People who build and service vacuum systems join pipes, pumps and valves of 100 mm nominal bore through pairs of stainless steel ISO-K or ISO-F flanges. They need an ISO100 centering ring with its O-ring. It goes between the two flanges, lines them up and keeps the joint tight.

Joints are opened often, sometimes by one person working overhead, so the ring must go in either way round and stay together when handled. It is cleaned and used again, and a worn seal must be replaceable by hand. The line carries air, general process gases and pump oil vapour, but no fluorine plasma.

The flanges and their clamps or bolts already exist and follow ISO 1609. The maker machines vacuum fittings in lots of a few hundred and cannot mould rubber.

| Item | Target or limit |
|---|---|
| Yearly volume | 5,000 |
| Recess in each flange | 102 mm diameter, 4.5 mm deep |
| Flange sealing face | Flat, Ra 0.8 to 1.6 µm, at least 130 mm outside; nothing may project past it when closed |
| Gap between tightened flange faces | 3.85 to 4.0 mm, nominally 3.9 mm, at any permitted clamp load |
| Total clamp load | 5 to 25 kN |
| Offset between flange axes | 0.5 mm at most |
| Open area | At least 85% of a 100 mm bore |
| Mass, complete | 100 g at most |
| Pressure inside | 1e-8 mbar to 1.2 bar absolute while venting |
| Helium leak, short spray test | Below 1e-9 mbar l/s |
| Temperature | -20 to 150 °C, bake-out included |

# The design

**1. What the joint asks for**

The product has three jobs: put two recesses on one axis, hold the flange faces 3.9 mm apart, and press rubber against both faces by a known amount. The clamp load varies fivefold, so it cannot set the squeeze. Metal must stop the flanges.

The load cases are:
- 25 kN of clamping through the metal stop.
- 5 kN of clamping, which must still close the joint against the rubber.
- 1 bar pushing the seal inward under vacuum.
- 0.2 bar pushing it outward while venting.

**2. Where to put the metal stop**

One option is a loose spacer outside the rubber. The squeezed cord reaches about 121 mm across, so a spacer would have about 4 mm of width left inside the 130 mm flange. That is possible, but it adds a second metal piece to hold and align.

I put the stop inside the rubber and make it one piece with the centering lips. The section is a T on its side: a thin sleeve at the bore, with a web standing outward from its middle. The sleeve ends are the lips and the web faces are the stops. Both sides are alike, so the ring cannot go in the wrong way round.

The rubber has no backing outside. Venting pushes it outward with only 0.02 MPa × 3.9 mm = 0.08 N per millimetre of cord. Friction under the squeezed cord should be many times that. A line run at higher internal pressure would need an outer retaining ring.

**3. The gap chooses the cord**

The web is 3.9 mm thick, as the flange standard fixes. Among standard O-ring cords:
- 3.53 mm never touches both flanges.
- 6.99 mm would be squeezed (6.99 − 3.9) / 6.99 = 44%, which is too much for a static seal that must last.
- 5.33 mm thins to 5.30 mm when fitted and is squeezed (5.30 − 3.9) / 5.30 = 26%.

With the cord at ±0.13 mm and the web from 3.85 to 4.0 mm, the squeeze stays between about 23 and 29%. I take 5.33 mm.

**4. Holding the O-ring without glue**

The O-ring is AS568-347, 107.32 mm inside when free. The seat root is 108.4 mm across, so the rubber is stretched 1%. The next size down, 104.14 mm, would be stretched 4% on this seat. The next size up, 110.49 mm, would hang loose.

The seat is a concave arc of 2.7 mm radius, just over the fitted cord's 2.65 mm. Its rims are 109.6 mm across and stand 0.6 mm above the root. The O-ring has to stretch 2.1% to pass them, which a thumb can do and its own 15 g cannot.

Each rim is one 0.2 mm round running from stop face to seat, so the rubber meets no edge when it is fitted or squeezed.

**5. Lips that align before the rubber touches**

The lips are 101.7 mm across, 0.3 mm under the recess. Each flange can sit 0.15 mm off the ring's axis, so the two can differ by 0.3 mm. With the lips held to 101.6 to 101.8 mm, the worst offset is 0.4 mm in recesses of 102 mm.

The height over both lips is 8 mm, so each stands (8 − 3.9) / 2 = 2.05 mm above the web. The cord stands only 0.70 mm above it. The lip is therefore 1.35 mm into the recess before rubber touches, and the flange does not drag across the seal. The lip ends stay 2.45 mm clear of the recess floor. Chamfers of 0.3 mm lead them in.

**6. Bore and mass**

The flow target would allow a bore of 92.2 mm. Filling the sleeve in to that size adds about 63 g of steel and breaks the mass limit. I open the bore to 98.8 mm. The sleeve wall is then (101.7 − 98.8) / 2 = 1.45 mm, enough to turn and handle.

**7. Materials**

The ring is stainless steel 304. Aluminium would carry the load and weigh about a third as much. It is softer than the stainless flanges, though, and this ring is reused: a dent in a lip or stop face spoils the fit. The mass limit leaves room for steel.

The narrowest metal path between the flanges runs from the recess edge, broken to about 102.4 mm, out to the seat root at 108.4 mm. That is π/4 × (108.4² − 102.4²) = 990 mm². At 25 kN the mean stress is 25 MPa, against a yield strength of about 205 MPa cold and 150 MPa at 150 °C. That leaves a factor of six for the higher load beside each clamp.

The O-ring is FKM, 75 Shore A. Nitrile does not last at 150 °C, and EPDM swells in pump oil. FKM stands both, as well as air and most process gases, but not ammonia.

**8. Turning the ring from pipe**

Every working face needs a machined finish, so at 5,000 a year a casting or forging would save little cutting. A solid bar of 114.3 mm diameter uses 0.65 kg for each 8 mm length, to leave a 65 g ring. Pipe with an 11.13 mm wall uses 0.23 kg.

The stock is 4 inch schedule 120 seamless pipe, 114.3 mm outside and 92.04 mm inside. The bore has 3.4 mm a side to clean up. Schedule 80S, with an 8.56 mm wall, measures 99.3 mm inside when that wall is 12.5% thin. That is already larger than the finished bore.

**Making**

- First set-up: face, bore, turn both lips and both web faces, cut the seat and rims with a round insert, then part off. One grip on the stiff pipe keeps these faces true to each other.
- The corner between lip and web keeps a 0.2 mm radius for the tool nose.
- Second set-up: soft jaws at low pressure, face the parted end and chamfer its edges.
- Finish: passivate, wash, rinse in deionised water and dry. There is no plating and there are no blind holes.
- Bought: the O-ring, 107.32 × 5.33 mm, post-cured to lower outgassing.

**Assembly**

1. Inspect the seat for burrs and the O-ring for nicks, then clean both.
2. Lay the ring flat.
3. Set one side of the O-ring in the seat and ease the rest over the rim.
4. Roll out any twist and check that the rubber stands evenly above both faces.
5. Leak-test samples between flanges, then bag each ring.

**Check against the brief**

| Target | Verdict |
|---|---|
| 5,000 a year | Not yet shown: about 17 lots of 300, with two lathe set-ups, one standard bought part and no special tooling. Cycle time and lathe hours must be worked out |
| Recess 102 × 4.5 mm | Met for size: lips 101.7 mm across, 2.05 mm high. The recess edge must be broken by at least 0.2 mm to clear the corner radius; to be tested on the users' flanges. A sharper edge needs an undercut in that corner, which the model lacks |
| Within 130 mm | Met: 119.1 mm as fitted, about 121 mm squeezed |
| Gap 3.85 to 4.0 mm | To be tested: the web is 3.9 mm, held to those limits, and shortens by less than 0.001 mm on average at 25 kN. The recess edge must clear the corner radius, and clamping outside the web may tip the flange rims closer together. That tilt must be worked out and the web's lower limit raised to cover it |
| Clamp load 5 to 25 kN | Upper end met: a mean 25 MPa against about 150 MPa yield when hot. Closing the rubber takes an estimated 2.5 kN; to be tested at 5 kN |
| Axis offset 0.5 mm | Met in 102 mm recesses: 0.4 mm at the smallest lip. Above 102.1 mm it would be missed, so the recess tolerance must be checked and the lips enlarged if it is wider |
| Open area 85% | Met: (98.8 / 100)² = 97.6% |
| Mass 100 g | Met: about 80 g |
| 1e-8 mbar to 1.2 bar | To be tested at both ends |
| Helium leak | To be tested, also after a bake |
| -20 to 150 °C | To be tested: FKM stiffens near the cold end and takes a set at the hot end. A leak when cold would call for a low-temperature grade |

Weak spots:
- The rubber has no outer support, so this is a ring for vacuum and venting only.
- Helium slowly permeates FKM, so a long leak test will read higher than a short spray.
- Gas behind the cord can escape only across the clamped web faces, which may slow the last part of pump-down. This stays open: if the 1e-8 mbar test shows it, the web needs a shallow vent groove across each face, not yet drawn.

design.py (build123d, millimetres) builds the pieces and their assembly, and ends with product, the parts list, where each made piece names the folder of its shop programs. Its other words: order: each copy with the way it comes from, and how far; yearly: how many are made in a year; spec: the ratings, loads, sizes and flows of such a product.

FILE: design.py
"""ISO100 centering ring with O-ring: the seal between two ISO-K or ISO-F vacuum flanges."""
from build123d import *


# Centering ring
BORE_D = 98.8
RECESS_D = 102  # centering recess of the ISO-K100 and ISO-F100 flange, ISO 1609
LIP_PLAY = 0.3
LIP_D = RECESS_D - LIP_PLAY
HEIGHT = 8  # over both lips
WEB_T = 3.9  # the flanges' metal stop, ISO 1609
SEAT_D = 108.4  # root of the O-ring's seat
SEAT_R = 2.7
LIP_CHAMFER = 0.3  # on both edges of each lip; leads it into the recess
ROOT_R = 0.2  # between lip and web
RIM_R = 0.2  # each rim, 109.6 across, is one round from stop face to seat: no edge meets the rubber

# O-ring AS568-347, FKM 75 Shore A: stretched 1% onto its seat, squeezed 26.5% between the flanges
ORING_FREE_D = 107.32
CORD_D = 5.33  # free; the stretch thins it to 5.30


def make_centering_ring():
    with BuildPart() as ring:
        with BuildSketch(Plane.XZ) as section:
            with Locations((BORE_D / 2, 0)):
                Rectangle((LIP_D - BORE_D) / 2, HEIGHT, align=(Align.MIN, Align.CENTER))  # lips
                Rectangle((SEAT_D - BORE_D) / 2 + SEAT_R, WEB_T, align=(Align.MIN, Align.CENTER))  # web
            with Locations((SEAT_D / 2 + SEAT_R, 0)):
                Circle(SEAT_R, mode=Mode.SUBTRACT)  # seat
            fillet(section.vertices().group_by(Axis.X)[-1], RIM_R)
            fillet(section.vertices().group_by(Axis.X)[1].sort_by(Axis.Y)[1:3], ROOT_R)
            lip_ends = section.vertices().group_by(Axis.Y)
            chamfer(lip_ends[0] + lip_ends[-1], LIP_CHAMFER)
        revolve(axis=Axis.Z)
    return ring.part


def make_o_ring():
    with BuildPart() as o_ring:
        Torus((SEAT_D + CORD_D) / 2, CORD_D / 2)  # as fitted on the seat
    return o_ring.part


if __name__ == "__main__":
    middle = Location((0, 0, HEIGHT / 2))
    assembly = Compound(children=[
        middle * make_centering_ring(),  # Centering ring-1
        middle * make_o_ring(),  # O-ring-1
    ])

product = {
    "name": "ISO100 centering ring with O-ring",
    "yearly": 5000,
    "pieces": {
        "Centering ring": {"folder": "centering_ring", "material": "stainless steel 304", "finish": "stainless steel"},
        "O-ring": {"bought": f"ORING {ORING_FREE_D}x{CORD_D}", "material": "rubber FKM", "finish": "black rubber"},
    },
    "order": [
        {"put": ["Centering ring-1"]},
        {"put": ["O-ring-1"], "from": [0, 0, 1], "travel": HEIGHT},  # stretched 2% over the rim by hand, then held by its own tension
    ],
    "spec": {
        "mates": [
            ["Centering ring-1", "ISO100 ring", [0, 0, (HEIGHT + WEB_T) / 2], [0, 0, 1]],
            ["Centering ring-1", "ISO100 ring", [0, 0, (HEIGHT - WEB_T) / 2], [0, 0, -1]],
        ],
        "vacuum": ["Centering ring-1", "O-ring-1"],
        "wetted": ["Centering ring-1", "O-ring-1"],
        "mbar": 1e-8,
        "bake_c": 150,
        "range_c": [-20, 150],
        "size": [SEAT_D + 2 * CORD_D, SEAT_D + 2 * CORD_D, HEIGHT],
        "grams": 80,
    },
}
